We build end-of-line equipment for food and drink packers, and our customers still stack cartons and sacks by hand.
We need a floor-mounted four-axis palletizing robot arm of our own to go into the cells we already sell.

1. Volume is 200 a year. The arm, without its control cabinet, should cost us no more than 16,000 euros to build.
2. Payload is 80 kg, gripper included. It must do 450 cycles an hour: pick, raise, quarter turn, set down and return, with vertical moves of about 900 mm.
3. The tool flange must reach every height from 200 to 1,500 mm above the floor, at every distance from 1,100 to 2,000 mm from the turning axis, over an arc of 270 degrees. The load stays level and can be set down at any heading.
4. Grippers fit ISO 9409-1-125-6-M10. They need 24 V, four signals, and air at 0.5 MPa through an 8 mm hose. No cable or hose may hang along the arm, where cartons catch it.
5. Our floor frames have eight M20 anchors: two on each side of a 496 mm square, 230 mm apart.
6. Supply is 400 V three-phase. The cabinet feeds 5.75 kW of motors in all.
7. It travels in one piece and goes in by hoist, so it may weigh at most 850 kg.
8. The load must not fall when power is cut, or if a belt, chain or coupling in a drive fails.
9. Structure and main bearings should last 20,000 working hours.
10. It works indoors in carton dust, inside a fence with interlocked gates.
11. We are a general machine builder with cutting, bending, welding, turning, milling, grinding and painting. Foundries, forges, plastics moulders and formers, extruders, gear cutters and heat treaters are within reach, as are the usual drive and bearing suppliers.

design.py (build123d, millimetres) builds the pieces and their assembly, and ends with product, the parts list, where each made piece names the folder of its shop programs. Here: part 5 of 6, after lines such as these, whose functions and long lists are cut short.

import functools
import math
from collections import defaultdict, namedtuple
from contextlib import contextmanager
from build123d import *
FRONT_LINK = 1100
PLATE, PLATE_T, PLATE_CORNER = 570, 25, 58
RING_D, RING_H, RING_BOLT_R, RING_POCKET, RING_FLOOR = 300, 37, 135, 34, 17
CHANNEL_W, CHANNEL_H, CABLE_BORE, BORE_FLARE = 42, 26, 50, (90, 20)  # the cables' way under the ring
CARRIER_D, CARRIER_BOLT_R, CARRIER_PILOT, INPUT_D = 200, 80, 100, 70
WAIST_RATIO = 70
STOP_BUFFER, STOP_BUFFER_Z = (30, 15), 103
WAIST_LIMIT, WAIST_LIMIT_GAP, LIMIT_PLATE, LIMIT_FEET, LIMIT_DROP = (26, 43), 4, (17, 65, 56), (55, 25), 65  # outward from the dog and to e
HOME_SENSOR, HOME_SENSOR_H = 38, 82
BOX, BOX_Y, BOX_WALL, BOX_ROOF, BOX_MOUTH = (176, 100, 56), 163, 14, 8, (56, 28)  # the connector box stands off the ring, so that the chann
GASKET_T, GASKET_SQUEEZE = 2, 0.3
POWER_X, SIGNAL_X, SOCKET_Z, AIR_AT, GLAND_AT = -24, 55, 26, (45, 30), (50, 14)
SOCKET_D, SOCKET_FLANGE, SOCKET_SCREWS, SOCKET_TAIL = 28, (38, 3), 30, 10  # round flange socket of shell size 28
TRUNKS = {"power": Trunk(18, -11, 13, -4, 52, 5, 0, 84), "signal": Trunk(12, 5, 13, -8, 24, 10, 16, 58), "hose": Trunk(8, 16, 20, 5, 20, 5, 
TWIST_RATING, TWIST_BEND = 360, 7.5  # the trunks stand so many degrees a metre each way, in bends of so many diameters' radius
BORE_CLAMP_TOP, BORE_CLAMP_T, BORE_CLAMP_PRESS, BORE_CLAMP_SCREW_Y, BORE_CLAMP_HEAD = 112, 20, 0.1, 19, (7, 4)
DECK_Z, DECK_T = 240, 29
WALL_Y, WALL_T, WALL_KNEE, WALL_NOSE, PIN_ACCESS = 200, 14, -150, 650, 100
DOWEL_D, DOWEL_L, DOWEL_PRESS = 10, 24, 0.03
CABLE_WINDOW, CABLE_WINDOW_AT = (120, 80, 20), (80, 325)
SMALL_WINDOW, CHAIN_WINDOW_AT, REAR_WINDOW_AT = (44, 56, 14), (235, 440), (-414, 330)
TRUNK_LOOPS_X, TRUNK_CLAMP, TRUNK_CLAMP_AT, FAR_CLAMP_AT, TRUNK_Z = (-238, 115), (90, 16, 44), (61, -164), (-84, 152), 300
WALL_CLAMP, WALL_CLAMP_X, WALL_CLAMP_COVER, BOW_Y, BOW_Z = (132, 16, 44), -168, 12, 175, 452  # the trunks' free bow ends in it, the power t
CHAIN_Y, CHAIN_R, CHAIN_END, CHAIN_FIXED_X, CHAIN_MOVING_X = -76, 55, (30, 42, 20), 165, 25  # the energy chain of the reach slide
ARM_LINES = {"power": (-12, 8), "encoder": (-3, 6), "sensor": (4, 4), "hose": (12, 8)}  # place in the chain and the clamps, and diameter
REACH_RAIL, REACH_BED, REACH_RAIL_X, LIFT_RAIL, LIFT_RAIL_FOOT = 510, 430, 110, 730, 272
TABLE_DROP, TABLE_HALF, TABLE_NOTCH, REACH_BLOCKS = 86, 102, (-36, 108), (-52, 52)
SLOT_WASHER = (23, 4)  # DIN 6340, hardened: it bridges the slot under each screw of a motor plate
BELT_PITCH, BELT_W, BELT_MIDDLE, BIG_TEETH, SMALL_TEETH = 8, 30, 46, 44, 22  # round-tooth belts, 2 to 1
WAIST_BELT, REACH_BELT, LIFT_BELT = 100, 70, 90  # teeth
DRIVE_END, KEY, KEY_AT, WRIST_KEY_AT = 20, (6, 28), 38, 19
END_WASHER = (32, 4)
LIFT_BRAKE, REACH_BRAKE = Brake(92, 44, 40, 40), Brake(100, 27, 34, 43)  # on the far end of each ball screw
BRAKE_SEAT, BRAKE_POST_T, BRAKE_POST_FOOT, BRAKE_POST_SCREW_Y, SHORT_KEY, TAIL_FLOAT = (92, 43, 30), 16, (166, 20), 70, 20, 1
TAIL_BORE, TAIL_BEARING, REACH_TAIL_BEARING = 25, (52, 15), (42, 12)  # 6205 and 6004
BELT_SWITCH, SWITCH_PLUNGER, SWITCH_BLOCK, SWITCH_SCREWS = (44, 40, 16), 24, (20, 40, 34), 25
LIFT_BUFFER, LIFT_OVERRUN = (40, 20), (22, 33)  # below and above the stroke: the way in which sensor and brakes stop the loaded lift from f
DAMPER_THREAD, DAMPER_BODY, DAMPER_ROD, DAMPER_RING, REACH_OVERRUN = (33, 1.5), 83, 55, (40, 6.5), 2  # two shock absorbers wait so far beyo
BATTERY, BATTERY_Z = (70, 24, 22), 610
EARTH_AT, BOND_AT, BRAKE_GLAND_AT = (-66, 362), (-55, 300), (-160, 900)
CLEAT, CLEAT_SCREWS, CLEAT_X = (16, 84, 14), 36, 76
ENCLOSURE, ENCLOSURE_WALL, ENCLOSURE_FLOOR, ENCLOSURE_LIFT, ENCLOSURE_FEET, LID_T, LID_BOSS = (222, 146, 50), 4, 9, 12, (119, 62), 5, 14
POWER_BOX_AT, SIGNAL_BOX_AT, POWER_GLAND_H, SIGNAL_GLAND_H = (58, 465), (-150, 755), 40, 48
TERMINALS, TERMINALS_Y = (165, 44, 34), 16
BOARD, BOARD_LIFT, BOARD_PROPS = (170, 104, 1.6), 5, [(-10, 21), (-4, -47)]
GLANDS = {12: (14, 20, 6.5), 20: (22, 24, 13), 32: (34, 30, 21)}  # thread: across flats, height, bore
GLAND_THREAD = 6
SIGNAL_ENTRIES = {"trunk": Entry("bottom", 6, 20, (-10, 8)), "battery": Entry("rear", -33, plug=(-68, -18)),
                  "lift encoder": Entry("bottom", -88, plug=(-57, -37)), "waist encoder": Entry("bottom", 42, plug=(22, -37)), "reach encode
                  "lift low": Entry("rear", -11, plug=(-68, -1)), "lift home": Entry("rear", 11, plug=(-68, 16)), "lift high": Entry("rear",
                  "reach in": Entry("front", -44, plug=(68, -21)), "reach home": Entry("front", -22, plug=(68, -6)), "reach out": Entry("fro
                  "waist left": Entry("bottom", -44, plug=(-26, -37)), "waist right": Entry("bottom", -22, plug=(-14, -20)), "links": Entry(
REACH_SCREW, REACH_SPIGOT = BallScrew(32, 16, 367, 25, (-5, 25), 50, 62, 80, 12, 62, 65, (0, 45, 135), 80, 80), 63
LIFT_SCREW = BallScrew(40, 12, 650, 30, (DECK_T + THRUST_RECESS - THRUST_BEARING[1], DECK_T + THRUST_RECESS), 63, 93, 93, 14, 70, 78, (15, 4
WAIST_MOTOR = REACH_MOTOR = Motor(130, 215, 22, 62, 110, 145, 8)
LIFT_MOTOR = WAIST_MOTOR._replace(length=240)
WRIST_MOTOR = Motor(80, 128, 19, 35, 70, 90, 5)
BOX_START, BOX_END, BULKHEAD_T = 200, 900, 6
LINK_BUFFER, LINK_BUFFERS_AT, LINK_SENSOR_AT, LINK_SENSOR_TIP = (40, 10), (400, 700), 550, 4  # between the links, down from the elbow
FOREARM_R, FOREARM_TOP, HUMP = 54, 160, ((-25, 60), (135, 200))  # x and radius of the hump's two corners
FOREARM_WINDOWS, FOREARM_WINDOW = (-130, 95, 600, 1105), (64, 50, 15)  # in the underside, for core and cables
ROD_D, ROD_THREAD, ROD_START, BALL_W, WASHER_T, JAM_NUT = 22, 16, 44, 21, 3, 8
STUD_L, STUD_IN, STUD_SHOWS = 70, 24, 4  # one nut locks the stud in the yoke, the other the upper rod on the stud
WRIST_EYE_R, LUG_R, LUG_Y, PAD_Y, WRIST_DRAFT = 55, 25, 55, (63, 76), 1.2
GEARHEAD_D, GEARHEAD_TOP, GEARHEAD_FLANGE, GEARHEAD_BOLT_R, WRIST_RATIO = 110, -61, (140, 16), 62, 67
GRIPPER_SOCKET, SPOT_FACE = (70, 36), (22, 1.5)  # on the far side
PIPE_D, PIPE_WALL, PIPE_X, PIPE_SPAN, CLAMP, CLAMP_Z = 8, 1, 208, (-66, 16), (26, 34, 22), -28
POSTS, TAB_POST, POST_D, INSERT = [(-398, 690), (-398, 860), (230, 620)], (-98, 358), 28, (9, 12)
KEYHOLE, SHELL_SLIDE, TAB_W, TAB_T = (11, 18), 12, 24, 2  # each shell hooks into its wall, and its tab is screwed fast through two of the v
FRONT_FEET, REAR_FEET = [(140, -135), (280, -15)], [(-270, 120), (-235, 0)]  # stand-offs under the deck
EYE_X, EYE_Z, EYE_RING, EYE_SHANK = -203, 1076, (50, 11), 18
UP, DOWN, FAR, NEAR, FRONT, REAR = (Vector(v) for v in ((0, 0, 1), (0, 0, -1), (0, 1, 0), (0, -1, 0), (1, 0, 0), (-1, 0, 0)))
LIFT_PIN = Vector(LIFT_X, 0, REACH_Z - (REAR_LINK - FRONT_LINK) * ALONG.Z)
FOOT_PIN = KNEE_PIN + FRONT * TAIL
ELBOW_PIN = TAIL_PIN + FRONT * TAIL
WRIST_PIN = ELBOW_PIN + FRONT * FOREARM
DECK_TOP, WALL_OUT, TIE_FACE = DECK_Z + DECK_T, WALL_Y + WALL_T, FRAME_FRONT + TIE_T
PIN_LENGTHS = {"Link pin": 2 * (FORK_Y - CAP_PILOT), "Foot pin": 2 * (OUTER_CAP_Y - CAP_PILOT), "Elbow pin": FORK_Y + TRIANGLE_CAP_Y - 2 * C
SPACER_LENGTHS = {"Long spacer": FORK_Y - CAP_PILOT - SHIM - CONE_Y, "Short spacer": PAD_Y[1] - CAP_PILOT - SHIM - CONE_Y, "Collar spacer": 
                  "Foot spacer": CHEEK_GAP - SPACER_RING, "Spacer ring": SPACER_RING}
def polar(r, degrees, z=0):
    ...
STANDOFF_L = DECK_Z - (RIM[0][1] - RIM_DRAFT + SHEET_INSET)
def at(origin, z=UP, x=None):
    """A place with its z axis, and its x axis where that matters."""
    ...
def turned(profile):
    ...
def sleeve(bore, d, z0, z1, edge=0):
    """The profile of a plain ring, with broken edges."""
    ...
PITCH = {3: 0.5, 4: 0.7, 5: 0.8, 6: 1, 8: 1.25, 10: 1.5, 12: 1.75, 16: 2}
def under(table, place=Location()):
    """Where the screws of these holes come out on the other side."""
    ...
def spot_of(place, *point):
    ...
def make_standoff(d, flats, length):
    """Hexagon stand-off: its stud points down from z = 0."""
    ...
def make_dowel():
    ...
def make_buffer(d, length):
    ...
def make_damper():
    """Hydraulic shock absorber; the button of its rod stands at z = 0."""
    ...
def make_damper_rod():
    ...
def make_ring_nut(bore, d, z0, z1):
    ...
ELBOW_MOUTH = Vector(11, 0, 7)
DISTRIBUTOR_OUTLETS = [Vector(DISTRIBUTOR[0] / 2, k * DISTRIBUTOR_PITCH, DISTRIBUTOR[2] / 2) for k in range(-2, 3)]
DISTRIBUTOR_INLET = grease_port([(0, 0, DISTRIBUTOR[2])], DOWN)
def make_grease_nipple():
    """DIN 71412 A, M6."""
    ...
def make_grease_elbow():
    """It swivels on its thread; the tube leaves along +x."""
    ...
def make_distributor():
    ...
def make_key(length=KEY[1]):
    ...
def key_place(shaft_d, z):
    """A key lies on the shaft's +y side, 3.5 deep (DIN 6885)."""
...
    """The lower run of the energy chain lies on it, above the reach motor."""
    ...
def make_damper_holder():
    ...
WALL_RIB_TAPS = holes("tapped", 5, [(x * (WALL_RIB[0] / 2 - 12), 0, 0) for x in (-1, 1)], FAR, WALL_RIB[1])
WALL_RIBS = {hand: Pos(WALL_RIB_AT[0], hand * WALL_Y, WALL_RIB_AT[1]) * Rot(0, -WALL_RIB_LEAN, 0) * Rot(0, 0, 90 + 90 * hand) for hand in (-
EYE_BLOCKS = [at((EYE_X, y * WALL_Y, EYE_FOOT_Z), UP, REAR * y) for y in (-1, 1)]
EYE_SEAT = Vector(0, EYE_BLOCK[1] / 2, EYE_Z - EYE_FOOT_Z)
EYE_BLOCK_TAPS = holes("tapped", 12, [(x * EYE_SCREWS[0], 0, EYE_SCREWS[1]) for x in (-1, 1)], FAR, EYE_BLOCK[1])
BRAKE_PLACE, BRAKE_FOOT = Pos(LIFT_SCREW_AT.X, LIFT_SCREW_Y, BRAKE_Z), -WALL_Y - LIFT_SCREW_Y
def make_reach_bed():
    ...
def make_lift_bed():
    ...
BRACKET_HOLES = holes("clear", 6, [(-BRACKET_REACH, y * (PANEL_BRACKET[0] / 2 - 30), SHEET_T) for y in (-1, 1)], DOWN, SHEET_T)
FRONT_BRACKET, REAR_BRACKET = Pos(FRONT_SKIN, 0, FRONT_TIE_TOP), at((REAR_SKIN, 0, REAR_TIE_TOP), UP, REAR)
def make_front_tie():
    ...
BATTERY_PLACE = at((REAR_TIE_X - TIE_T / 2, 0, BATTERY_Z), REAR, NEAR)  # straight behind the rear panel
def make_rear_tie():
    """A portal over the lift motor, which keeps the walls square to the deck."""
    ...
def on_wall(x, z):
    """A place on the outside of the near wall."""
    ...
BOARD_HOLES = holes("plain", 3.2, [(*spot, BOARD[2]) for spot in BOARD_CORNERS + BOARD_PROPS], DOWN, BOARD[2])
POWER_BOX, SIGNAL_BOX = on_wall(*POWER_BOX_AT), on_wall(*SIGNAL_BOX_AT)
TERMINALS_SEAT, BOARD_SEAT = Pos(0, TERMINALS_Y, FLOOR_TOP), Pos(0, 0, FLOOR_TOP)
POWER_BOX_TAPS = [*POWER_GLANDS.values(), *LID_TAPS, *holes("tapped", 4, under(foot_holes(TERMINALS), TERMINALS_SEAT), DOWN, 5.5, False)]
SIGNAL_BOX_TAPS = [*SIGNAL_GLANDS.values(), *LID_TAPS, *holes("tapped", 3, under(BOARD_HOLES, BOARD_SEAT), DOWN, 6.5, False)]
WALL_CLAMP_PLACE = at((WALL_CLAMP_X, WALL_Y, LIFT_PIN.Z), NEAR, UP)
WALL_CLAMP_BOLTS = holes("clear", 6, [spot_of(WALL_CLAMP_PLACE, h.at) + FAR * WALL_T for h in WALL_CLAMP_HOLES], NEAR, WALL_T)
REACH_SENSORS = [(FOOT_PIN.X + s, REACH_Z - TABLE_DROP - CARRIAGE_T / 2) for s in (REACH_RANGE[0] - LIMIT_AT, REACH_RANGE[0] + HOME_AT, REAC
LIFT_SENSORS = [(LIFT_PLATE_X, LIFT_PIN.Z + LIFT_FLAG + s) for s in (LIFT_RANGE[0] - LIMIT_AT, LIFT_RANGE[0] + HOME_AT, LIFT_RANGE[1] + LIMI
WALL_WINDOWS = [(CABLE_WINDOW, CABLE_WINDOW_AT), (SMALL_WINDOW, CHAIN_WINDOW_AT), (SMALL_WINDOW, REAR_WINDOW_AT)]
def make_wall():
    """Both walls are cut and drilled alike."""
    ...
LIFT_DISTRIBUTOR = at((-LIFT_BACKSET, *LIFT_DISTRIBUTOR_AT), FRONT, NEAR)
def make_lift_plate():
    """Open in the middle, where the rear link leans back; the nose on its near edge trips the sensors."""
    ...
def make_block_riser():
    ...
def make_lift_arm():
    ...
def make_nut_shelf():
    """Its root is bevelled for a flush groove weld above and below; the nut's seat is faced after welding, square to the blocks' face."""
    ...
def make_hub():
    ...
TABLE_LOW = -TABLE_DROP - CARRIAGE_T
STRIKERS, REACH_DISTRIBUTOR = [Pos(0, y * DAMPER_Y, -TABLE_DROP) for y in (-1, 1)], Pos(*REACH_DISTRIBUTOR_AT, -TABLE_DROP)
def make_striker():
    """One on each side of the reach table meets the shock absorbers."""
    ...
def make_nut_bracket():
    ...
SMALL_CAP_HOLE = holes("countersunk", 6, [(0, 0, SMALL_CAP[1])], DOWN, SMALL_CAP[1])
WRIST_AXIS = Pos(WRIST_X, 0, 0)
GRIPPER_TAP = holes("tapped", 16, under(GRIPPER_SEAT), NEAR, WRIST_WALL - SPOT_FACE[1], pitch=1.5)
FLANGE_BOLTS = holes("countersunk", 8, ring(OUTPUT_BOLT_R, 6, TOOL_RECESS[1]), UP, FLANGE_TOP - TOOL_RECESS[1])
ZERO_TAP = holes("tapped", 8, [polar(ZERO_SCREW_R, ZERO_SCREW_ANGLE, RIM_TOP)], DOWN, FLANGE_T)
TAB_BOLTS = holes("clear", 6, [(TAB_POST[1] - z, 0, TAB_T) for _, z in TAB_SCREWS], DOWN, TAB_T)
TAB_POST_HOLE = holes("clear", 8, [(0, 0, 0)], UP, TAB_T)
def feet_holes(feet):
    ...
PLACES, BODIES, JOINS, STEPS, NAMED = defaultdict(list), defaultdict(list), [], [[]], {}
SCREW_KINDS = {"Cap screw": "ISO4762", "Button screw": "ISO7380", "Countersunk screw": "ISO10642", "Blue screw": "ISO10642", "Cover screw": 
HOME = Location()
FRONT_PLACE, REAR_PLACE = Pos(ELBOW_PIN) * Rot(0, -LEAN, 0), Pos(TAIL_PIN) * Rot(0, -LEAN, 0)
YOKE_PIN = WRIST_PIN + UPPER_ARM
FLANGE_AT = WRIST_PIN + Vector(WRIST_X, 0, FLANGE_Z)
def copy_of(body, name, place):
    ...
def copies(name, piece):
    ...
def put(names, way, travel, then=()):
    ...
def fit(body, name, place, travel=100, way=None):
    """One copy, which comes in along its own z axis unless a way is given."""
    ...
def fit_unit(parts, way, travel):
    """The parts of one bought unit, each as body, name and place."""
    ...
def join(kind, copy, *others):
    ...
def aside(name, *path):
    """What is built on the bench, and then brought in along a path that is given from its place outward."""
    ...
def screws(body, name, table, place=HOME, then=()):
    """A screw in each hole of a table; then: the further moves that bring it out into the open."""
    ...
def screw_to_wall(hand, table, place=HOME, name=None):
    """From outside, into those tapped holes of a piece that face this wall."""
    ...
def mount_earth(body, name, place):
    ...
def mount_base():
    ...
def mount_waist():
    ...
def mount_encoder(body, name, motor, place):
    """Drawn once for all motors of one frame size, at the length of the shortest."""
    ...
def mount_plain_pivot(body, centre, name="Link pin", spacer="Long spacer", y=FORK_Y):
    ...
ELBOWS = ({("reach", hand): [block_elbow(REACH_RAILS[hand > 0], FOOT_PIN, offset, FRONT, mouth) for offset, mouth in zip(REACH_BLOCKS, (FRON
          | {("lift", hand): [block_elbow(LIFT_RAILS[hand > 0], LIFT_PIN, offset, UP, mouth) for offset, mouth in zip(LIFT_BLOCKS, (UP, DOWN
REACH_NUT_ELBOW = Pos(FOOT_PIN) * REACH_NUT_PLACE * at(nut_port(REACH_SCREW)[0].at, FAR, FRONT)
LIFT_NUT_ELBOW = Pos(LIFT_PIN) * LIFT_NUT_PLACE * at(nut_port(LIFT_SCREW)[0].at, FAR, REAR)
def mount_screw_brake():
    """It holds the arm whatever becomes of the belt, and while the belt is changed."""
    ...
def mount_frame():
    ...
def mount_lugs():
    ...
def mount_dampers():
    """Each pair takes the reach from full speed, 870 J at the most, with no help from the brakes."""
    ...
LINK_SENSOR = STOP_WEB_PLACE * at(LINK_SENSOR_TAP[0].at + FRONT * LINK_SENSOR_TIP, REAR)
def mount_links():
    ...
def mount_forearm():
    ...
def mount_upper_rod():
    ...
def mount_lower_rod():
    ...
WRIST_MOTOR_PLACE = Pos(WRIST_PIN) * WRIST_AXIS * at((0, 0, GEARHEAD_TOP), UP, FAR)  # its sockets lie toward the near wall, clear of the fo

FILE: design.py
def mount_wrist():
    wrist = Pos(WRIST_PIN)
    axis = wrist * WRIST_AXIS
    with aside("wrist", FRONT * 200):
        fit("wrist", "Wrist body", wrist)
        fit_unit([("wrist", "Gearhead case", axis), ("flange", "Gearhead output", axis), ("wrist rotor", "Gearhead input", WRIST_MOTOR_PLACE * Pos(0, 0, -GEARHEAD_TOP))], DOWN, 80)
        screws("wrist", "Cap screw M6x20", GEARHEAD_HOLES, axis)
        with aside("wrist motor", UP * 200):
            fit_unit([("wrist", "Wrist motor", WRIST_MOTOR_PLACE), ("wrist rotor", "Wrist rotor", WRIST_MOTOR_PLACE)], UP, 100)
            mount_encoder("wrist", "Wrist encoder", WRIST_MOTOR, WRIST_MOTOR_PLACE)
            fit("wrist rotor", "Key", WRIST_MOTOR_PLACE * key_place(WRIST_MOTOR.shaft, -WRIST_KEY_AT), 10)
        screws("wrist", "Cap screw M5x20", motor_holes(WRIST_MOTOR), WRIST_MOTOR_PLACE)
        with aside("tool flange", DOWN * 50):
            fit("flange", "Tool flange", Pos(FLANGE_AT))
            fit("flange", "Zero screw M8x10", Pos(FLANGE_AT + ZERO_TAP[0].at), 20)
        screws("flange", "Countersunk screw M8x25", FLANGE_BOLTS, Pos(FLANGE_AT))
        clamp = fit("wrist", "Pipe clamp", wrist, 30, FRONT)
        pipe = join("clamp", fit("wrist", "Air pipe", wrist * Pos(PIPE_X, 0, 0)), clamp)
        screws("wrist", "Cap screw M5x30", CLAMP_HOLES, wrist)
        for end, way in zip(PIPE_SPAN, (DOWN, UP)):  # the lower one takes the gripper's hose
            join("press", fit("wrist", "Air union", wrist * at((PIPE_X, 0, end), way), 20), pipe)
        fit("wrist", "Gripper socket", wrist * at(GRIPPER_TAP[0].at, FAR), 25)
    mount_plain_pivot("wrist", WRIST_PIN, "Wrist pin", "Short spacer", PAD_Y[1])
    fit("wrist", "Yoke pin", at(YOKE_PIN + NEAR * (PAD_Y[1] - 1), FAR), 200)
    cap = at(YOKE_PIN + NEAR * PAD_Y[1], NEAR)
    fit("wrist", "Yoke cap", cap, 20)
    screws("wrist", "Blue screw M6x16", SMALL_CAP_HOLE, cap)


BOARD_PLACE = SIGNAL_BOX * BOARD_SEAT * Pos(0, 0, BOARD_LIFT)
SLIDE_SENSORS = [on_wall(*spot) * Pos(0, 0, -WALL_T - SENSOR_TIP) for spot in REACH_SENSORS + LIFT_SENSORS]
BRAKE_GLAND = on_wall(*BRAKE_GLAND_AT)


@contextmanager
def sealed_box(name, place, glands):
    """It gets its glands and what it holds on the bench, and its lid once it is on the wall and wired."""
    with aside(name.lower(), NEAR * 100):
        fit("frame", name, place)
        for h in glands.values():
            fit("frame", f"Screen gland M{h.size}", place * at(h.at, -h.way, UP), 15)
        yield
    screws("frame", "Cap screw M6x25", ENCLOSURE_BOLTS, place)
    fit("frame", "Box lid", place, 20)
    screws("frame", "Button screw M4x12", LID_HOLES, place)


def mount_electrics():
    for window, spot in WALL_WINDOWS:
        fit("frame", "Wall edge guard" if window is CABLE_WINDOW else "Small edge guard", on_wall(*spot) * Pos(0, 0, -WALL_T), 25)
    fit("frame", "Cable gland", BRAKE_GLAND, 15)
    put([copy_of("frame", "Wall clamp", WALL_CLAMP_PLACE)], NEAR, 10, [REAR * 45, UP * 315, FAR * 150])  # through the hand hole
    screws("frame", "Cap screw M6x55", WALL_CLAMP_BOLTS)
    for place in SLIDE_SENSORS:
        fit("frame", "Slide sensor", place, 30)
        fit("frame", "Sensor nut", place * Pos(0, 0, WALL_T + SENSOR_TIP), 40)
    mount_earth("frame", "Earth terminal", on_wall(*EARTH_AT))
    mount_earth("frame", "Bonding terminal", on_wall(*BOND_AT))
    with sealed_box("Power box", POWER_BOX, POWER_GLANDS):
        fit("frame", "Terminal block", POWER_BOX * TERMINALS_SEAT, 60)
        screws("frame", "Cap screw M4x8", foot_holes(TERMINALS), POWER_BOX * TERMINALS_SEAT, [NEAR * 40])
    with sealed_box("Signal box", SIGNAL_BOX, SIGNAL_GLANDS):
        put([copy_of("frame", "Board stand-off", SIGNAL_BOX * Pos(spot)) for spot in under(BOARD_HOLES, BOARD_SEAT)], NEAR, 60)
        fit("frame", "Junction board", BOARD_PLACE, 60)
        screws("frame", "Cap screw M3x5", BOARD_HOLES, BOARD_PLACE, [NEAR * 40])
    fit("frame", "Battery box", BATTERY_PLACE, 20)
    screws("frame", "Cap screw M4x12", foot_holes(BATTERY), BATTERY_PLACE)


def mount_shell(name, hand):
    """Three shoulder screws hook it into the wall, against rubber washers. With the two screws behind the vents out, it slides back and lifts off."""
    out = FAR * hand
    feet = [Vector(x, hand * (WALL_OUT + TAB_T), z) for x, z in [*POSTS, TAB_POST]]
    tab = at(feet[-1] - out * TAB_T, out, DOWN)
    with aside(name.lower() + " shell", REAR * SHELL_SLIDE, out * 200):
        shell = fit("frame", name + " shell", HOME)
        for foot in feet:
            post = join("glue", fit("frame", "Shell post", at(foot, out), 100, -out), shell)
            join("press", fit("frame", "Insert", at(foot, -out), 20), post)
        for foot in feet[:-1]:
            fit("frame", "Rubber washer", at(foot - out * TAB_T, out), 20, -out)
            fit("frame", "Shoulder screw", at(foot, -out), 30)
        fit("frame", "Shell tab", tab, 20, -out)
        screws("frame", "Button screw M8x12", TAB_POST_HOLE, tab)
    screws("frame", "Button screw M6x12", TAB_BOLTS, tab, [out * 80])


def mount_housing():
    """The two panels go on last, so that they come off first and open the way to the battery and the three belts."""
    for feet, out in ((FRONT_FEET, FRONT), (REAR_FEET, REAR)):
        put([copy_of("frame", "Panel stand-off", at((x, y, DECK_Z), DOWN)) for x, y in feet], DOWN, 13 if out == FRONT else 90, [out * 400])
    for name, hand, block in zip(("Near", "Far"), (-1, 1), EYE_BLOCKS):
        fit("frame", "Wall rib", WALL_RIBS[hand], 500, UP)
        screw_to_wall(hand, WALL_RIB_TAPS, WALL_RIBS[hand])
        fit("frame", "Eye block", block)
        screw_to_wall(hand, EYE_BLOCK_TAPS, block)
        fit("frame", "Eye bolt", block * Pos(EYE_SEAT), 30)
        mount_shell(name, hand)
    for name, bracket, feet, way in (("Front", FRONT_BRACKET, FRONT_FEET, FRONT), ("Rear", REAR_BRACKET, REAR_FEET, REAR)):
        with aside(name.lower() + " panel", way * 500):
            panel = fit("frame", name + " panel", HOME)
            join("weld", fit("frame", "Panel bracket", bracket, 30, -way), panel)  # spot welds
        screws("frame", "Button screw M6x12", BRACKET_HOLES, bracket, [UP * 180, way * 200])
        screws("frame", "Button screw M6x12", feet_holes(feet))


# ================================================================ parts list
WHITE, BLUE, BASE_BLUE, GREY = "#e4e7f0 paint", "#2f45b0 paint", "#4a52b0 paint", "#3a3c44 paint"
MILD, ALUMINIUM = "mild steel S235", "aluminium 6061-T6"
MADE = {
    (MILD, BASE_BLUE): ["Base plate", "Pedestal"],
    (MILD, GREY): ["Stop block", "Deck", "Wall", "Reach bed", "Lift bed", "Front tie", "Rear tie", "Lift plate", "Lift arm", "Nut shelf", "Hub", "Short link plate", "Reach table", "Pulley cover"],
    (MILD, "blackened steel"): ["Stop dog", "Motor plate", "Lug", "Near cheek", "Crank cheek", "Nut bracket", "Brake seat", "Brake post", "Thrust cap", "Switch block", "Damper holder", "Bearing retainer", "Block riser"],
    (MILD, WHITE): ["Front side", "Rear side", "Front web", "Stop web", "Rear web", "Bulkhead", "Doubler", "Elbow doubler", "Foot doubler", "Boss", "Lower rod", "Eye block", "Wall rib", "Triangle hub"],
    (MILD, BLUE): ["Upper rod"],
    ("steel DC01", WHITE): ["Front panel", "Rear panel", "Panel bracket"],
    ("steel DC01", GREY): ["Chain tray", "Limit plate", "Shell tab"],
    ("steel C45", "blackened steel"): [*SPACER_LENGTHS, "Striker"],
    ("steel C45", WHITE): ["Tool flange"],
    ("alloy steel 42CrMo4", "steel"): [*PIN_LENGTHS, "Yoke pin"],
    ("cast iron", WHITE): ["Neck"],
    ("aluminium A356", WHITE): ["Forearm", "Wrist body"],
    (ALUMINIUM, BLUE): ["Pivot cap", "Far wrist cap", "Yoke cap", "Yoke"],
    (ALUMINIUM, BASE_BLUE): ["Connector box"],
    (ALUMINIUM, WHITE): ["Triangle plate"],
    ("aluminium 5052-H32", BLUE): ["Link cover"],
    ("stainless steel 304", "stainless steel"): ["Air pipe"],
    ("ABS", "#e4e7f0 plastic"): ["Near shell", "Far shell", "Shell post"],
    ("rubber EPDM", "black rubber"): ["Box gasket"],
    ("FR4", "green plastic"): ["Junction board"],
}


def thread(male, d, start, end, pitch=None):
    return {"male": male, "d": d, "pitch": pitch or PITCH[d], "from": start, "to": end}


def taps(table):
    return [thread(False, h.size, h.at, h.at + h.way * h.depth, h.pitch) for h in table]


def along_z(male, d, z0, z1, pitch=None):
    return thread(male, d, (0, 0, z0), (0, 0, z1), pitch)


def bought(name, grams, finish="steel", material="steel", threads=None):
    return {"bought": name, "grams": grams, "finish": finish, "material": material, **({"threads": threads} if threads else {})}

def bought_parts():
    parts = {name: {"bought": f"{SCREW_KINDS[name.rpartition(' ')[0]]} {name.rpartition(' ')[2]}"} for name in PLACES if name.rpartition(" ")[0] in SCREW_KINDS}
    for name in ("Blue screw M10x30", "Blue screw M6x16", "Cover screw M4x8"):
        parts[name]["finish"] = BLUE
    parts["Zero screw M8x10"]["finish"] = WHITE
    reducer, gearhead = f"hollow cycloidal reducer {WAIST_RATIO}:1 with main bearings, 1620 N m, tilting 5700 N m", f"cycloidal reducer {WRIST_RATIO}:1 with output bearing and motor adapter, 170 N m"
    taper, rod_end, guide = "taper roller bearing 32008, 40 x 68 x 19", "rod end M16, male, {}-hand, bore 16, 23.2 kN", "profile rail and carriage 30, standard, {} long, 38.7 kN"
    brake, floating = f"spring-applied brake 24 V 1 A, 30 N m, splined hub with bore {DRIVE_END} and keyway", "ball bearing 6205-2RS, 25 x 52 x 15"
    flat_brake, tail = f"flat spring-applied brake 24 V 0.9 A, 20 N m, splined hub with bore {DRIVE_END} and keyway", "ball bearing 6004-2RS, 20 x 42 x 12"
    thrust, fixed = "ball screw support bearing ZKLN 3072-2RS, 30 x 72 x 38, two rows at 60 degrees, Ca 59 kN, C0a 108 kN", f"flanged fixed bearing unit, bore {REACH_SCREW.journal}, paired angular contact bearings"
    damper, switch = "hydraulic safety shock absorber M33 x 1.5, stroke 19, 450 J in an emergency stop", "belt monitoring switch, plunger with ball-bearing roller 19 x 6 for 10 m/s, IP67, 24 V 1 A, with lead"
    enclosure = "die-cast aluminium enclosure 222 x 146 x 55, IP66, with wall feet and mounting plate, tapped for {} glands"
    parts |= {
        "Dowel": {"bought": f"ISO2338 {DOWEL_D}x{DOWEL_L}"}, "Insert": {"bought": f"INSERT M8x{INSERT[1]}"}, "Right jam nut": {"bought": "ISO4035 M16"}, "Sensor nut": {"bought": "ISO4035 M12x1"}, "Rod end washer": {"bought": "ISO7089 M16"},
        "Rod stud": {"bought": f"ROD M16x{STUD_L}"}, "Stud nut": {"bought": "ISO4035 M16", "finish": BLUE}, "Cable gland": {"bought": "GLAND M12"},
        "Left jam nut": bought("thin hexagon nut M16, left-hand", 19, "zinc steel", threads=[along_z(False, ROD_THREAD, 0, JAM_NUT) | {"hand": "left"}]),
        "Shim": bought("shim ring 40 x 50 x 1, steel, DIN 988", 5.5),
        "Forearm edge guard": bought("rubber edge guard for walls of 8 to 10, cut to length", 7, "black rubber", "rubber") | {"flexible": True},
        "Wall edge guard": bought(f"rubber edge guard for walls of {WALL_T}, cut to length", 18, "black rubber", "rubber") | {"flexible": True},
        "Small edge guard": bought(f"rubber edge guard for walls of {WALL_T}, cut to length", 9, "black rubber", "rubber") | {"flexible": True},
        "Entry seal": bought("split cable entry seal with strain relief, EPDM, IP54, for four cables of 7 to 18", 24, "black rubber", "rubber"),
        "Tube bush": bought(f"cable bush with rounded mouth for a bore of {CABLE_BORE}", 12, "white plastic", "PA6"),
        "Key": bought("parallel key DIN6885 A 6 x 6 x 28, steel C45", 7.6),
        "End washer": bought("shaft end washer 8.4 x 32 x 4, steel", 23, "blackened steel"),
        "Slot washer": bought("heavy washer 8.4 x 23 x 4, hardened steel, DIN 6340", 11, "blackened steel"),
        "Eye bolt": bought("swivel eye bolt M12, grade 10, 750 kg in any direction", 170, "zinc steel", threads=[along_z(True, 12, -EYE_SHANK, 0)]),
        "Screw brake": bought(brake, 1550, "blackened steel"), "Screw brake hub": bought(brake, 300),
        "Lift floating bearing": bought(floating, 88, material="bearing steel"), "Lift floating ring": bought(floating, 42, material="bearing steel"),
        "Reach brake": bought(flat_brake, 1150, "blackened steel"), "Reach brake hub": bought(flat_brake, 125),
        "Reach floating bearing": bought(tail, 47, material="bearing steel"), "Reach floating ring": bought(tail, 22, material="bearing steel"),
        "Lift fixed bearing": bought(thrust, 500, material="bearing steel"), "Lift fixed rings": bought(thrust, 220, material="bearing steel"),
        "Reach fixed bearing": bought(fixed, 900, "blackened steel"), "Reach fixed rings": bought(fixed, 110, material="bearing steel"),
        "Short key": bought(f"parallel key DIN6885 A 6 x 6 x {SHORT_KEY}, steel C45", 5.3),
        "Shock absorber": bought(damper, 420, "blackened steel", threads=[along_z(True, DAMPER_THREAD[0], DAMPER_ROD, DAMPER_ROD + DAMPER_BODY, DAMPER_THREAD[1])]), "Shock absorber rod": bought(damper, 85, "chrome"),
        "Damper lock nut": bought("slotted lock nut M33 x 1.5", 19, "blackened steel", threads=[along_z(False, DAMPER_THREAD[0], 0, DAMPER_RING[1], DAMPER_THREAD[1])]),
        "Belt switch": bought(switch, 90, "grey paint", "zinc"), "Switch plunger": bought(switch, 26),
        "Grease nipple": bought("grease nipple M6, DIN 71412 A, straight", 3.1, "zinc steel", threads=[along_z(True, 6, -5.5, 0)]),
        "Grease elbow": bought("swivel elbow M6 for 4 mm grease tube", 8, "nickel", "brass", [along_z(True, 6, -5, 0)]),
        "Grease distributor": bought("progressive grease distributor, five outlets for 4 mm tube, inlet M6", 220, "zinc steel", threads=taps(DISTRIBUTOR_INLET)),
        "Drain plug": bought("screw plug M10 x 1 with captive seal, hexagon socket 5", 7, "zinc steel", threads=[along_z(True, 10, -8, 0, 1)]),
        "Shoulder screw": bought("shoulder screw ISO 7379, 10 x 16, thread M8", 24, "blackened steel", threads=[along_z(True, 8, -13, 0)]),
        "Rubber washer": bought(f"rubber washer EPDM, 10 x 24 x {TAB_T + GASKET_SQUEEZE:g}", 1, "black rubber", "rubber"),
        "Limit stand-off": bought(f"hexagon spacer M6, {LIMIT_DROP} high, stud 12 long, steel", 43, "zinc steel", threads=[along_z(True, 6, -12, 0), along_z(False, 6, LIMIT_DROP, LIMIT_DROP - 15)]),
        "Power box": bought(enclosure.format(len(POWER_GLANDS)), 950, "aluminium", "aluminium", taps(POWER_BOX_TAPS)),
        "Signal box": bought(enclosure.format(len(SIGNAL_GLANDS)), 950, "aluminium", "aluminium", taps(SIGNAL_BOX_TAPS)),
        "Box lid": bought("lid with seal of a die-cast aluminium enclosure 222 x 146, IP66", 330, "aluminium", "aluminium"),
        "Panel stand-off": bought(f"hexagon spacer M6, {STANDOFF_L:g} high, stud 12 long, steel", 53, "zinc steel", threads=[along_z(True, 6, -12, 0), along_z(False, 6, STANDOFF_L, STANDOFF_L - 15)]),
        "Board stand-off": bought(f"board spacer M3, {BOARD_LIFT} high, stud 6 long, brass", 1.2, "brass", "brass", [along_z(True, 3, -6, 0), along_z(False, 3, BOARD_LIFT, 1)]),
        "Reducer carrier": bought(reducer, 18000), "Reducer case": bought(reducer, 10500, "blackened steel", threads=taps(CASE_INLET + CASE_OUTLET)), "Reducer input": bought(reducer, 1600),
        "Gearhead case": bought(gearhead, 2700, WHITE, threads=taps(GEARHEAD_TAPS)), "Gearhead output": bought(gearhead, 1100, threads=taps(OUTPUT_TAPS)), "Gearhead input": bought(gearhead, 170),
        "Taper cup": bought(taper, 89, material="bearing steel"), "Taper cone": bought(taper, 181, material="bearing steel"),
        "Shaft seal": bought("rotary shaft seal 50 x 72 x 8, type A, nbr", 37, "black rubber", "rubber"),
        "Yoke bush": bought("wrapped composite bush 20 x 23 x 15", 11, "bronze"),
        "Waist pulley": bought(f"timing pulley 8M-30, {BIG_TEETH} teeth, bore {INPUT_D} with keyway", 1600, "blackened steel", threads=taps(set_screw_hole(INPUT_D))),
        "Screw pulley": bought(f"timing pulley 8M-30, {BIG_TEETH} teeth, bore {DRIVE_END} with keyway", 2400, "blackened steel", threads=taps(set_screw_hole(DRIVE_END))),
        "Motor pulley": bought(f"timing pulley 8M-30, {SMALL_TEETH} teeth, bore {WAIST_MOTOR.shaft} with keyway", 520, "blackened steel", threads=taps(set_screw_hole(WAIST_MOTOR.shaft))),
        "Encoder": bought("absolute multi-turn encoder 23 bit, 5 V, serial, hollow shaft 22", 290, "black paint", "aluminium"),
        "Wrist encoder": bought("absolute multi-turn encoder 23 bit, 5 V, serial, hollow shaft 19", 270, WHITE, "aluminium"),
        "Slide sensor": bought("inductive sensor M12 x 1, 24 V, PNP, range 4", 25, "nickel", "brass", [along_z(True, 12, 0, SENSOR_L - 8, 1)]),
        "Link sensor": bought("ultrasonic distance sensor M12 x 1, 24 V, 5 to 70 mm, output 0 to 10 V", 25, "nickel", "brass", [along_z(True, 12, 0, SENSOR_L - 8, 1)]),
        "Link sensor nut": bought("thin lock nut M12 x 1, 4 thick", 4, "nickel", "brass", [along_z(False, 12, 0, LINK_SENSOR_TIP, 1)]),
        "Waist sensor": bought("inductive sensor M12 x 1, 24 V, PNP, range 8", 25, "nickel", "brass", [along_z(True, 12, 0, SENSOR_L - 8, 1)]),
        "Home sensor": bought("inductive block sensor 24 V, PNP, range 20", 190, "dark grey plastic", "PBT"),
        "Power socket": bought("rectangular bulkhead socket, size 16 B, IP65, modules of 12 poles 690 V 40 A and 12 poles 250 V 10 A, and earth", 290, "grey paint", "aluminium"),
        "Signal socket": bought("round flange socket, shell size 28, IP65, 37 poles, 60 V 5 A", 60, "nickel", "zinc"),
        "Gripper socket": bought("circular connector M12 A, 8 pins, panel, front mount, 30 V, 2 A", 21, "nickel", "brass", [along_z(True, 16, -15, 0, 1.5)]),
        "Air inlet": bought("bulkhead push-in fitting M16 x 1.5 for 8 mm hose", 32, "nickel", "brass", [along_z(True, 16, -10, 0, 1.5)]),
        "Air union": bought("straight push-in union for 8 mm hose", 9, "white plastic", "PBT"),
        "Pipe clamp": bought("pipe clamp 8 mm, two screws M5", 17, "white plastic", "PP"),
        "Cable clamp": bought("cable clamp for four cables, 4 to 8 mm, two screws M5", 19, "black plastic", "PA6"),
        "Trunk clamp": bought("cable clamp for four cables, 7 to 18 mm, two screws M6", 58, "black plastic", "PA6"),
        "Wall clamp": bought("cable clamp for four cables, 7 to 18 mm, two steel nuts M6 in its cover", 100, "black plastic", "PA6", taps(WALL_CLAMP_TAPS)),
        "Bore clamp": bought(f"split expanding cable plug with strain relief for a bore of {CABLE_BORE}, EPDM between two plates, for four cables of 7 to 18", 45, "black rubber", "rubber"),
        "Chain end": bought(f"end bracket of an energy chain, 34 x 14 inside, radius {CHAIN_R}, 360 long", 14, "black plastic", "PA6"),
        "Earth terminal": bought("tinned ring terminal M6 for 4 mm2", 2.5, "tin", "copper"),
        "Bonding terminal": bought("tinned ring terminal M6 for 10 mm2", 5, "tin", "copper"),
        "Terminal block": bought("spring terminal block, 30 poles, 500 V 24 A, with a partition between motor and brake poles", 250, "grey plastic", "PA6"),
        "Battery box": bought("encoder battery box, lithium 3.6 V 2.6 Ah, with protection diode", 45, "black plastic", "ABS"),
    }
    for name, (d, length), grams in (("Lift buffer", LIFT_BUFFER, 50), ("Short buffer", STOP_BUFFER, 26), ("Link buffer", LINK_BUFFER, 38)):
        parts[name] = bought(f"polyurethane buffer {d} x {length}, stud M10", grams, "black rubber", "rubber", [along_z(True, 10, -10, 0)])
    for hand in ("Right", "Left"):
        name, stud = rod_end.format(hand.lower()), along_z(True, ROD_THREAD, -66, -26) | {"hand": hand.lower()}
        parts |= {hand + " rod end": bought(name, 132, "zinc steel", threads=[stud]), hand + " rod end ball": bought(name, 53, "chrome", "bearing steel")}
    for part, grams in (("outer", 260), ("inner", 110)):
        parts[f"Cheek bearing {part} ring"] = bought("ball bearing 6208-2RS, 40 x 80 x 18", grams, material="bearing steel")
    for d, grams in zip(GLANDS, (14, 36, 92)):
        parts[f"Screen gland M{d}"] = bought(f"brass EMC cable gland M{d} x 1.5, cable to {GLANDS[d][2]} mm, IP68", grams, "nickel", "brass", [along_z(True, d, -GLAND_THREAD, 0, 1.5)])
    middle = "1.5 kW, 7.16 N m at 2000 rpm, with spring brake 16 N m"
    for axis, motor, rating, grams in (("Waist", WAIST_MOTOR, middle, (7400, 2500)), ("Reach", REACH_MOTOR, middle, (7400, 2500)),
                                       ("Lift", LIFT_MOTOR, "2 kW, 9.55 N m at 2000 rpm, with spring brake 24 N m", (8600, 3100)), ("Wrist", WRIST_MOTOR, "750 W, 2.4 N m, with spring brake 2.5 N m", (2400, 720))):
        name = f"AC servo motor 400 V {rating}, up to 3000 rpm"
        parts |= {axis + " motor": bought(name, grams[0], WHITE if axis == "Wrist" else "black paint", "aluminium", taps(encoder_taps(motor))), axis + " rotor": bought(name, grams[1], threads=taps(rotor_taps(motor)))}
    for axis, teeth in (("Waist", WAIST_BELT), ("Reach", REACH_BELT), ("Lift", LIFT_BELT)):
        name = f"timing belt round-tooth 8 mm, {BELT_W} wide, endless, {teeth * BELT_PITCH} long, {teeth} teeth"
        parts[axis + " belt"] = bought(name, round(1.15 * teeth), "black rubber", "rubber") | {"flexible": True}
    for axis, s, rail, grams in (("Reach", REACH_SCREW, REACH_RAIL, (2560, 750, 70)), ("Lift", LIFT_SCREW, LIFT_RAIL, (6700, 1600, 85))):
        screw, lock = f"ball screw and nut {s.d} x {s.lead}, thread {s.thread} long", (s.journal, *lock_span(s), 1.5)
        parts |= {axis + " rail": bought(guide.format(rail), round(4.47 * rail)), axis + " block": bought(guide.format(rail), 880, threads=taps(BLOCK_TAPS + BLOCK_PORTS)),
                  axis + " ball screw": bought(screw, grams[0], threads=[along_z(True, *lock), *taps(screw_taps(s))]), axis + " ball nut": bought(screw, grams[1], threads=taps(nut_port(s))),
                  axis + " lock nut": bought(f"self-locking bearing nut M{s.journal} x 1.5", grams[2], "blackened steel", threads=[along_z(False, *lock)])}
    return parts


def made_parts():
    parts = {name: {"folder": name.lower().replace(" ", "_"), "material": material, "finish": finish} for (material, finish), names in MADE.items() for name in names}
    for name in ("Near shell", "Far shell"):
        parts[name]["inside"] = "#2a2c34 plastic"
    return parts


def joint(name, on, spot, axis, span=None, kind="hinge", moves=None):
    return {"name": name, "type": kind, "on": on, "moves": moves or name, "at": spot, "axis": axis, **({"range": span} if span else {})}


def belt_couple(axis, driver):
    return {"follows": axis + " rotor", "drive": driver, "between": [NAMED[axis + " motor pulley"], NAMED[axis + " pulley"]], "belt": axis.title() + " belt-1"}


def drive(axis, rated, peak, speed):
    """Every motor has a spring brake."""
    return {"joint": axis, "by": [axis.title() + " motor-1", axis.title() + " rotor-1"], "rated": rated, "peak": peak, "speed": speed, "brake": True}


# ================================================================ cables and hose
POWER, SIGNAL, HOSE, EARTH = "#b9bcc4 rubber", "#8d919b rubber", "#dfe8f2 plastic", "green-yellow plastic"
BEND = 3.3  # radius, in diameters
Run = namedtuple("Run", "body corners bend", defaults=(BEND,))


def cable(d, finish, *runs):
    """Each run is a body, the corners of the way on it and, where they are wider, its bends; between two bodies the cable hangs free."""
    through = []
    for body, corners, bend in (Run(*run) for run in runs):
        corners = [Vector(c) for c in corners]
        ways = [(b - a).normalized() for a, b in zip(corners, corners[1:])]
        through.append([body, corners[0], ways[0]])
        for corner, before, after in zip(corners[1:], ways, ways[1:]):
            reach = bend * d * math.tan(math.radians(before.get_angle(after)) / 2)
            through += [[body, corner - before * reach, before], [body, corner + after * reach, after]]
        through.append([body, corners[-1], ways[-1]])
    return {"d": d, "finish": finish, "through": through}


def on(place, *corners):
    return [spot_of(place, *corner) for corner in corners]


def trunk(name, start, end=()):  # the ties that bundle the fixed cables on the frame are left out
    """Three runs. The first lies still, from the connector box under the pedestal to the clamp low in the reducer's bore.
    The second twists with the waist: up the tube and in a wide bow to the clamp on the far wall, over half a metre with no tie or guide but the bush.
    The third lies still again, down to the far clamp on the deck and across to the near one."""
    _, x, z, y, rise, swing, nest, clamp = TRUNKS[name]
    high, lane = bow_height(TRUNKS[name]), FAR_CLAMP_AT[1] + clamp - TRUNK_CLAMP_AT[0]
    rear, front = TRUNK_LOOPS_X[0] + nest, TRUNK_LOOPS_X[1] - nest
    return (("base", [*start, (x, y, PLATE_T + z), (x, y, BORE_CLAMP_TOP)]),
            ("frame", [(x, y, DECK_Z), (x, y, DECK_TOP + rise), (swing, BOW_Y, high), (WALL_CLAMP_X + WALL_CLAMP[1] / 2, BOW_Y, high)], TWIST_BEND),
            ("frame", [(WALL_CLAMP_X, BOW_Y, high), (rear, BOW_Y, high), (rear, lane, TRUNK_Z), (front, lane, TRUNK_Z), (front, 0, TRUNK_Z), (clamp, -110, TRUNK_Z), *end]))


def for_torsion(kind):
    return {"type": f"{kind}, for robots, rated for torsion of +/-{TWIST_RATING} degrees a metre in bends of {TWIST_BEND} diameters' radius"}


def in_box(name, start, lead, settle):
    """From the back of a socket across to the trunk's hole in the seal."""
    line, first = TRUNKS[name], spot_of(BOX_PLACE, start)
    return [first, first + NEAR * lead, (line.x, BOX_Y + BOX_WALL + settle, PLATE_T + line.z)]


SIGNAL_Y, ON_WALL_Y = -WALL_OUT - SIGNAL_GLAND_H, -WALL_OUT - ENCLOSURE_LIFT / 2  # the planes in which the cables run


def through_gland(h, inside, outside):
    """A point so far inside the box, and one so far beyond the gland's mouth."""
    return h.at + h.way * inside, h.at - h.way * (GLANDS[h.size][1] + outside)


def from_terminal(name, lead):
    """From the terminal block out through the cable's gland, and so far on."""
    h = POWER_GLANDS[name]
    inner, outer = through_gland(h, 12, lead)
    reach = TERMINALS[0] / 2 - 5
    x, y = max(-reach, min(h.at.X, reach)), TERMINALS_Y + math.copysign(TERMINALS[1] / 2, h.at.Y)
    bend = [(x, h.at.Y, h.at.Z)] if h.way.X else [inner] * (x != h.at.X)
    return on(POWER_BOX, (x, y, h.at.Z), *bend, outer)


def from_board(name, lead):
    """From its plug on the junction board out through the cable's gland, and so far on; the trunk's cores fan down to theirs."""
    h, plug = SIGNAL_GLANDS[name], Vector(*SIGNAL_ENTRIES[name].plug, FLOOR_TOP + BOARD_LIFT + BOARD[2])
    inner, outer = through_gland(h, 30 if name == "trunk" else 12, lead)
    start = [plug + UP * TRUNKS["signal"].d / 2] if name == "trunk" else [plug, (plug.X, plug.Y, h.at.Z)]
    return on(SIGNAL_BOX, *start, inner, outer)


def to_sensor(place, lead):
    return on(place, (0, 0, SENSOR_L + lead), (0, 0, SENSOR_L))


def to_switch(place):
    return on(place, SWITCH_AXIS + FRONT * (BELT_SWITCH[0] + 23), SWITCH_AXIS + FRONT * BELT_SWITCH[0])


def to_motor(place, motor, socket, rise):
    mouth, way = motor_plugs(motor)[socket]
    return on(place, mouth + way * rise, mouth)


CHAIN_LOW, CHAIN_HIGH = TRAY_TOP + CHAIN_END[2] / 2, TABLE_LOW - CHAIN_END[2] / 2
CHAIN_RESTS = 105  # ahead of this x the chain never lifts off its tray


def through_chain(name, start, x):
    """In through the wall's front window, round the energy chain, up through the reach table and into the front link."""
    y = ARM_LINES[name][0]
    return [("frame", [*start, (x, CHAIN_Y + y, CHAIN_LOW), (CHAIN_RESTS, CHAIN_Y + y, CHAIN_LOW)]),
            ("reach", on(Pos(FOOT_PIN), (CHAIN_MOVING_X - CHAIN_END[0] / 2, CHAIN_Y + y, CHAIN_HIGH), (CLEAT_X, CHAIN_Y + y, CHAIN_HIGH), (CLEAT_X, CHAIN_Y + y, 2 * CLEAT[2] - TABLE_DROP))),
            ("front link", on(FRONT_PLACE, (76, y - 55, 35 - FRONT_LINK), (60, y - 42, 70 - FRONT_LINK)))]


def up_the_arm(name):
    """Through the front link and the forearm, whose hump holds the slack for elbow and wrist."""
    y, first, last = ARM_LINES[name][0], FOREARM_WINDOWS[1], FOREARM_WINDOWS[3]
    return [("front link", on(FRONT_PLACE, (0, y, -BOX_END - 2 * CLEAT[2]), (0, y, 2 * CLEAT[2] - BOX_START))),
            ("forearm", on(Pos(ELBOW_PIN), (first - 10, y, -FOREARM_R - 6), (first + 25, y, 115), (first + 105, y, 115), (first + 165, y, -18), (last - 25, y, -18), (last + 14, y, -FOREARM_R - 4)))]


def chain_side(hand):  # the energy chain's links are drawn as its two side bands
    y, end = CHAIN_Y + hand * (CHAIN_END[1] / 2 - 2), CHAIN_MOVING_X - CHAIN_END[0] / 2
    return cable(5, "black plastic", ("frame", [(CHAIN_FIXED_X - CHAIN_END[0] / 2, y, CHAIN_LOW), (CHAIN_RESTS, y, CHAIN_LOW)]), ("reach", on(Pos(FOOT_PIN), (end - 10, y, CHAIN_HIGH), (end, y, CHAIN_HIGH))))


def sensor_leads():
    """On the frame, from the signal box to the sensors and switches of slides, belts and waist."""
    reach_in, reach_home, reach_out, lift_low, lift_home, lift_high = (to_sensor(place, 19) for place in SLIDE_SENSORS)
    left, right = (to_sensor(place, 28) for place in WAIST_SENSORS)
    ways = {"reach in": (16, [(-3, SIGNAL_Y, 650), *reach_in]),
            "reach home": (46, reach_home),
            "reach out": (75, [(205, SIGNAL_Y, 578), *reach_out]),
            "lift low": (23, [(-304, SIGNAL_Y, 600), (-270, SIGNAL_Y, 445), *lift_low]),
            "lift home": (31, [(-312, SIGNAL_Y, 520), *lift_home]),
            "lift high": (19, lift_high),
            "lift belt": (60, [(-216, -250, 296), (-385, -232, 285), (-385, -228, 224), (-385, -185, 210), *to_switch(LIFT_SWITCH)]),
            "reach belt": (16, [(-20, ON_WALL_Y, 604), (138, ON_WALL_Y, 596), (138, ON_WALL_Y, 385), (160, ON_WALL_Y, 300), (362, ON_WALL_Y, 290), (380, -150, 280), *to_switch(REACH_SWITCH)]),
            "waist left": (60, [(-208, -252, 400), (-180, -246, 290), (-176, -226, 221), (-176, -100, 221), (-205, -30, 221), *left]),
            "waist right": (60, [(-202, -252, 400), (-173, -246, 290), (-170, -226, 221), (-170, -100, 221), (-190, -30, 221), (-205, 66, 221), (-212, 110, 221), *right])}
    return [cable(4, "black rubber", ("frame", from_board(name, lead) + way)) for name, (lead, way) in ways.items()]


def grease_lines():
    """From each outlet of a carriage's distributor, by the corners given, to an elbow."""

    def line(body, carriage, distributor, outlet, lead, corners, elbow, tail):
        start = DISTRIBUTOR_OUTLETS[outlet]
        return cable(4, HOSE, (body, on(carriage * distributor, start, start + FRONT * lead) + on(carriage, *corners) + on(elbow, ELBOW_MOUTH + FRONT * tail, ELBOW_MOUTH)))

    reach, lift = functools.partial(line, "reach", Pos(FOOT_PIN), REACH_DISTRIBUTOR), functools.partial(line, "lift", Pos(LIFT_PIN), LIFT_DISTRIBUTOR)
    return [reach(0, 24, [(120, 6, -117)], ELBOWS["reach", -1][1], 15),
            reach(1, 30, [(126, 18, -129), (126, -121, -129)], ELBOWS["reach", -1][0], 16),
            reach(2, 24, [(120, 30, -117), (41, 30, -117)], REACH_NUT_ELBOW, 19),
            reach(3, 30, [(126, 42, -129), (126, 121, -129)], ELBOWS["reach", 1][0], 16),
            reach(4, 24, [(120, 54, -117)], ELBOWS["reach", 1][1], 15),
            lift(0, 42, [(-158, 106, 136)], ELBOWS["lift", 1][1], 20),
            lift(1, 42, [(-158, 106, 124), (-158, 60, 76), (-158, -62, 76), (-174, -92, 76)], ELBOWS["lift", -1][1], 80),
            lift(2, 42, [(-158, 106, 112), (-158, 60, 64), (-158, -62, 64), (-174, -92, 64)], ELBOWS["lift", -1][0], 19),
            lift(3, 42, [(-158, 106, 100)], ELBOWS["lift", 1][0], 55),
            lift(4, 14, [(-122, 106, 64), (-122, 86, 64), (-122, 62, 82), (-122, -62, 82), (-122, -84, 73)], LIFT_NUT_ELBOW, 33)]

def cables():
    wrist, rear = Pos(WRIST_PIN), REAR_WINDOW_AT[0]
    power, signal, hose, earth = TRUNKS.values()
    signal_tail, link_lane = SIGNAL_PLACE.position + NEAR * SOCKET_TAIL, ARM_LINES["sensor"][0]
    power_tail, signal_pin = Vector(power.x, BOX[1] - SOCKET_TAIL, SOCKET_Z), signal_tail + Vector(-8, 0, -7)
    air_tail, brake_lead = spot_of(BOX_PLACE, BOX_AIR[0].at + REAR * 10), spot_of(BRAKE_PLACE, LIFT_BRAKE.d / 2, 0, LIFT_BRAKE.length / 2)
    wrist_plug = spot_of(WRIST_MOTOR_PLACE, motor_plugs(WRIST_MOTOR)[1][0])
    *hose_in_waist, (_, hose_on_deck) = trunk("hose", [air_tail, (hose.x, air_tail.Y, PLATE_T + hose.z)], [(hose.clamp, -226, TRUNK_Z), (64, -238, 268), (170, -240, 268), (247, -245, 330), (247, -245, CHAIN_LOW)])
    return [
        cable(power.d, "black rubber", *trunk("power", in_box("power", power_tail, 14, 14), from_terminal("trunk", 62)[::-1])) | for_torsion("PUR power cable with wrapped screen"),
        cable(signal.d, "black rubber", *trunk("signal", in_box("signal", signal_tail, 26, 26), [(signal.clamp, -252, TRUNK_Z), (-74, -256, 314), (-74, -258, 545), *from_board("trunk", 50)[::-1]]))
        | for_torsion("PUR signal cable with wrapped screen"),
        cable(earth.d, EARTH, *trunk("earth", [*on(BASE_BOND, BOND_BARREL), (earth.x, BOX_Y + 26, PLATE_T + earth.z)],
                                     [(earth.clamp, -WALL_OUT - 20, TRUNK_Z), *on(on_wall(*BOND_AT), BOND_BARREL + FRONT * 14, BOND_BARREL)])) | for_torsion("PUR single core 10 mm2"),
        cable(hose.d, HOSE, *hose_in_waist, *through_chain("hose", hose_on_deck, 247), *up_the_arm("hose"),
              ("wrist", on(wrist, (20, 22, -60), (62, 51, -38), (142, 51, -30), (156, 22, 122), (PIPE_X, 0, 122), (PIPE_X, 0, PIPE_SPAN[1] + 14)))) | for_torsion("polyurethane air hose 8 x 5"),
        cable(10, POWER, ("frame", [*from_terminal("lift", 34), (-66, -236, 334), (rear - 8, -236, 338), (rear - 8, -130, 338), (rear - 8, -130, 540), *to_motor(LIFT_MOTOR_PLACE, LIFT_MOTOR, 0, 38)])),
        cable(10, POWER, ("frame", [*from_terminal("waist", 70), (116, -175, 296), (122, -60, 278), (150, 54, 278), (150, 54, 511), *to_motor(WAIST_MOTOR_PLACE, WAIST_MOTOR, 0, 34)])),
        cable(10, POWER, ("frame", [*from_terminal("reach", 40), *to_motor(REACH_MOTOR_PLACE, REACH_MOTOR, 0, 41)])),
        cable(8, POWER, *through_chain("power", from_terminal("wrist", 29), 222), *up_the_arm("power"),
              ("wrist", on(wrist, (20, -12, -66), (68, -49, -46)) + to_motor(WRIST_MOTOR_PLACE, WRIST_MOTOR, 0, 52))),
        cable(5, POWER, ("frame", [*from_terminal("lift brake", 20), (0, -240, 640), (0, -240, 850), spot_of(BRAKE_GLAND, 0, 0, 42),
                                   (BRAKE_GLAND_AT[0], brake_lead.Y, BRAKE_GLAND_AT[1]), (BRAKE_GLAND_AT[0], brake_lead.Y, brake_lead.Z), brake_lead])),
        cable(5, POWER, ("frame", [*from_terminal("reach brake", 30), (32, -190, 340), (20, -130, 345), *on(REACH_BRAKE_PLACE, *[polar(r, 225, REACH_BRAKE.length / 2) for r in (REACH_BRAKE.d, REACH_BRAKE.d / 2)])])),
        cable(6, SIGNAL, ("frame", [*from_board("lift encoder", 60), (-238, -251, 322), (rear + 4, -251, 322), (rear + 4, -80, 322), (rear + 4, -80, 530), *to_motor(LIFT_MOTOR_PLACE, LIFT_MOTOR, 1, 28)])),
        cable(6, SIGNAL, ("frame", [*from_board("waist encoder", 46), (-40, ON_WALL_Y - 2, 584), (130, ON_WALL_Y - 8, 578), (130, ON_WALL_Y, 545), (130, ON_WALL_Y, 312), (130, -180, 312), (134, -60, 274), (167, 52, 274), (167, 52, 503),
                                    *to_motor(WAIST_MOTOR_PLACE, WAIST_MOTOR, 1, 26)])),
        cable(6, SIGNAL, ("frame", [*from_board("reach encoder", 30), (-30, ON_WALL_Y, 594), (104, ON_WALL_Y + 2, 588), (104, ON_WALL_Y, 326), (98, -160, 324), (84, -125, 335), *to_motor(REACH_MOTOR_PLACE, REACH_MOTOR, 1, 24)])),
        cable(6, SIGNAL, *through_chain("encoder", [*from_board("wrist encoder", 59), (231, SIGNAL_Y, 500), (231, SIGNAL_Y, CHAIN_LOW)], 231), *up_the_arm("encoder"),
              ("wrist", on(wrist, (20, -3, -60), (70, -48, -28)) + to_motor(WRIST_MOTOR_PLACE, WRIST_MOTOR, 1, 70))),
        cable(4, "black rubber", *through_chain("sensor", [*from_board("links", 67), (238, SIGNAL_Y, 510), (238, SIGNAL_Y, CHAIN_LOW)], 238),
              ("front link", on(FRONT_PLACE, (0, link_lane, -BOX_END - 2 * CLEAT[2]), (0, link_lane, -LINK_SENSOR_AT)) + on(LINK_SENSOR, (0, 0, SENSOR_L)))),
        cable(3, EARTH, ("base", [*on(BOX_PLACE, (POWER_X, BOX[1] - SOCKET_TAIL, 14), (POWER_X, 50, 2)), *on(BASE_EARTH, EARTH_BARREL)])),
        cable(3, EARTH, ("frame", [*from_terminal("earth", 12), *on(on_wall(*EARTH_AT), EARTH_BARREL + FRONT * 18, EARTH_BARREL)])),
        cable(3, "red rubber", ("frame", [*from_board("battery", 15), (-296, -244, 660), (rear - 2, -244, 351), (rear - 2, -170, 351), (rear - 2, -170, BATTERY_Z), *on(BATTERY_PLACE, (BATTERY[0] / 2, 0, 14))])),
        cable(4, "black rubber", ("base", [*on(HOME_PLACE, (-HOME_SENSOR / 2, 0, 24), (-HOME_SENSOR - 4, 0, 24)), *[polar(RING_D / 2 + 14, a, PLATE_T + 3) for a in (190, 168, 146)],
                                           *on(BOX_PLACE, BOX_GLAND[0].at + REAR * 45, BOX_GLAND[0].at + FRONT * 30, (-30, 62, 38), (30, 62, 38), signal_pin + NEAR * 16, signal_pin)])),
        cable(4, SIGNAL, ("wrist", [wrist_plug + Vector(-8, 0, 4), *on(wrist, (GRIPPER_SOCKET[0] + 2, wrist_plug.Y, 52), GRIPPER_TAP[0].at + NEAR * GRIPPER_TAIL)])),
        chain_side(-1), chain_side(1), *sensor_leads(), *grease_lines(),
    ]


if __name__ == "__main__":
    mount_base()
    mount_waist()
    mount_frame()
    mount_links()
    mount_screw_brake()
    mount_lugs()
    mount_dampers()
    mount_forearm()
    mount_upper_rod()
    mount_wrist()
    mount_lower_rod()
    mount_electrics()
    mount_housing()
    assembly = Compound(children=[
        *copies("Base plate", make_base_plate()),  # Base plate
        *copies("Dowel", make_dowel()),  # Dowel
        *copies("Pedestal", make_pedestal()),  # Pedestal
        *copies("Stop block", make_stop_block()),  # Stop block
        *copies("Short buffer", make_buffer(*STOP_BUFFER)),  # Short buffer
        *copies("Home sensor", make_home_sensor()),  # Home sensor
        *copies("Earth terminal", make_earth_terminal(EARTH_BARREL)),  # Earth terminal
        *copies("Bonding terminal", make_earth_terminal(BOND_BARREL)),  # Bonding terminal
        *copies("Box gasket", make_box_gasket()),  # Box gasket
        *copies("Connector box", make_connector_box()),  # Connector box
        *copies("Power socket", make_power_socket()),  # Power socket
        *copies("Signal socket", make_signal_socket()),  # Signal socket
        *copies("Air inlet", make_air_inlet()),  # Air inlet
        *copies("Cable gland", make_cable_gland()),  # Cable gland
        *copies("Entry seal", make_entry_seal()),  # Entry seal
        *copies("Reducer case", make_case()),  # Reducer case
        *copies("Reducer carrier", make_carrier()),  # Reducer carrier
        *copies("Reducer input", make_input_shaft()),  # Reducer input
        *copies("Bore clamp", make_bore_clamp()),  # Bore clamp
        *copies("Tube bush", make_tube_bush()),  # Tube bush
        *copies("Key", make_key()),  # Key
        *copies("End washer", turned(sleeve(8.4, END_WASHER[0], 0, END_WASHER[1]))),  # End washer
        *copies("Slot washer", turned(sleeve(8.4, SLOT_WASHER[0], 0, SLOT_WASHER[1]))),  # Slot washer
        *copies("Waist pulley", make_pulley(BIG_TEETH, INPUT_D)),  # Waist pulley
        *copies("Neck", make_neck()),  # Neck
        *copies("Grease nipple", make_grease_nipple()),  # Grease nipple
        *copies("Drain plug", make_drain_plug()),  # Drain plug
        *copies("Grease elbow", make_grease_elbow()),  # Grease elbow
        *copies("Grease distributor", make_distributor()),  # Grease distributor
        *copies("Waist belt", make_belt(WAIST_BELT)),  # Waist belt
        *copies("Deck", make_deck()),  # Deck
        *copies("Wall", make_wall()),  # Wall
        *copies("Rear tie", make_rear_tie()),  # Rear tie
        *copies("Chain tray", make_chain_tray()),  # Chain tray
        *copies("Chain end", make_chain_end()),  # Chain end
        *copies("Reach bed", make_reach_bed()),  # Reach bed
        *copies("Lift bed", make_lift_bed()),  # Lift bed
        *copies("Front tie", make_front_tie()),  # Front tie
        *copies("Reach rail", make_rail(REACH_RAIL)),  # Reach rail
        *copies("Reach block", make_block()),  # Reach block
        *copies("Lift rail", make_rail(LIFT_RAIL)),  # Lift rail
        *copies("Lift block", make_block()),  # Lift block
        *copies("Pulley cover", make_pulley_cover()),  # Pulley cover
        *copies("Cable clamp", make_cable_clamp()),  # Cable clamp
        *copies("Trunk clamp", make_trunk_clamp()),  # Trunk clamp
        *copies("Wall clamp", make_wall_clamp()),  # Wall clamp
        *copies("Stop dog", make_stop_dog()),  # Stop dog
        *copies("Limit stand-off", make_standoff(6, 10, LIMIT_DROP)),  # Limit stand-off
        *copies("Limit plate", make_limit_plate()),  # Limit plate
        *copies("Waist sensor", make_sensor()),  # Waist sensor
        *copies("Striker", make_striker()),  # Striker
        *copies("Damper holder", make_damper_holder()),  # Damper holder
        *copies("Shock absorber", make_damper()),  # Shock absorber
        *copies("Shock absorber rod", make_damper_rod()),  # Shock absorber rod
        *copies("Damper lock nut", make_ring_nut(DAMPER_THREAD[0], DAMPER_RING[0], 0, DAMPER_RING[1])),  # Damper lock nut
        *copies("Lift buffer", make_buffer(*LIFT_BUFFER)),  # Lift buffer
        *copies("Reach ball screw", make_ball_screw(REACH_SCREW)),  # Reach ball screw
        *copies("Reach ball nut", make_ball_nut(REACH_SCREW)),  # Reach ball nut
        *copies("Nut bracket", make_nut_bracket()),  # Nut bracket
        *copies("Reach fixed bearing", make_fixed_unit(REACH_SCREW)),  # Reach fixed bearing
        *copies("Reach fixed rings", make_fixed_rings(REACH_SCREW)),  # Reach fixed rings
        *copies("Reach lock nut", make_lock_nut(REACH_SCREW)),  # Reach lock nut
        *copies("Short key", make_key(SHORT_KEY)),  # Short key
        *copies("Brake post", make_brake_post()),  # Brake post
        *copies("Reach brake", make_brake(REACH_BRAKE)),  # Reach brake
        *copies("Reach brake hub", make_brake_hub(REACH_BRAKE, REACH_HUB_L)),  # Reach brake hub
        *copies("Reach floating bearing", make_outer_ring(REACH_TAIL_BEARING, DRIVE_END)),  # Reach floating bearing
        *copies("Reach floating ring", make_inner_ring(REACH_TAIL_BEARING, DRIVE_END)),  # Reach floating ring
        *copies("Reach motor", make_motor(REACH_MOTOR)),  # Reach motor
        *copies("Reach rotor", make_rotor(REACH_MOTOR)),  # Reach rotor
        *copies("Encoder", make_encoder(WAIST_MOTOR)),  # Encoder
        *copies("Motor plate", make_motor_plate()),  # Motor plate
        *copies("Motor pulley", make_pulley(SMALL_TEETH, WAIST_MOTOR.shaft)),  # Motor pulley
        *copies("Screw pulley", make_pulley(BIG_TEETH, DRIVE_END)),  # Screw pulley
        *copies("Reach belt", make_belt(REACH_BELT)),  # Reach belt
        *copies("Lift plate", make_lift_plate()),  # Lift plate
        *copies("Block riser", make_block_riser()),  # Block riser
        *copies("Lift arm", make_lift_arm()),  # Lift arm
        *copies("Hub", make_hub()),  # Hub
        *copies("Nut shelf", make_nut_shelf()),  # Nut shelf
        *copies("Taper cup", make_taper_cup()),  # Taper cup
        *copies("Taper cone", make_taper_cone()),  # Taper cone
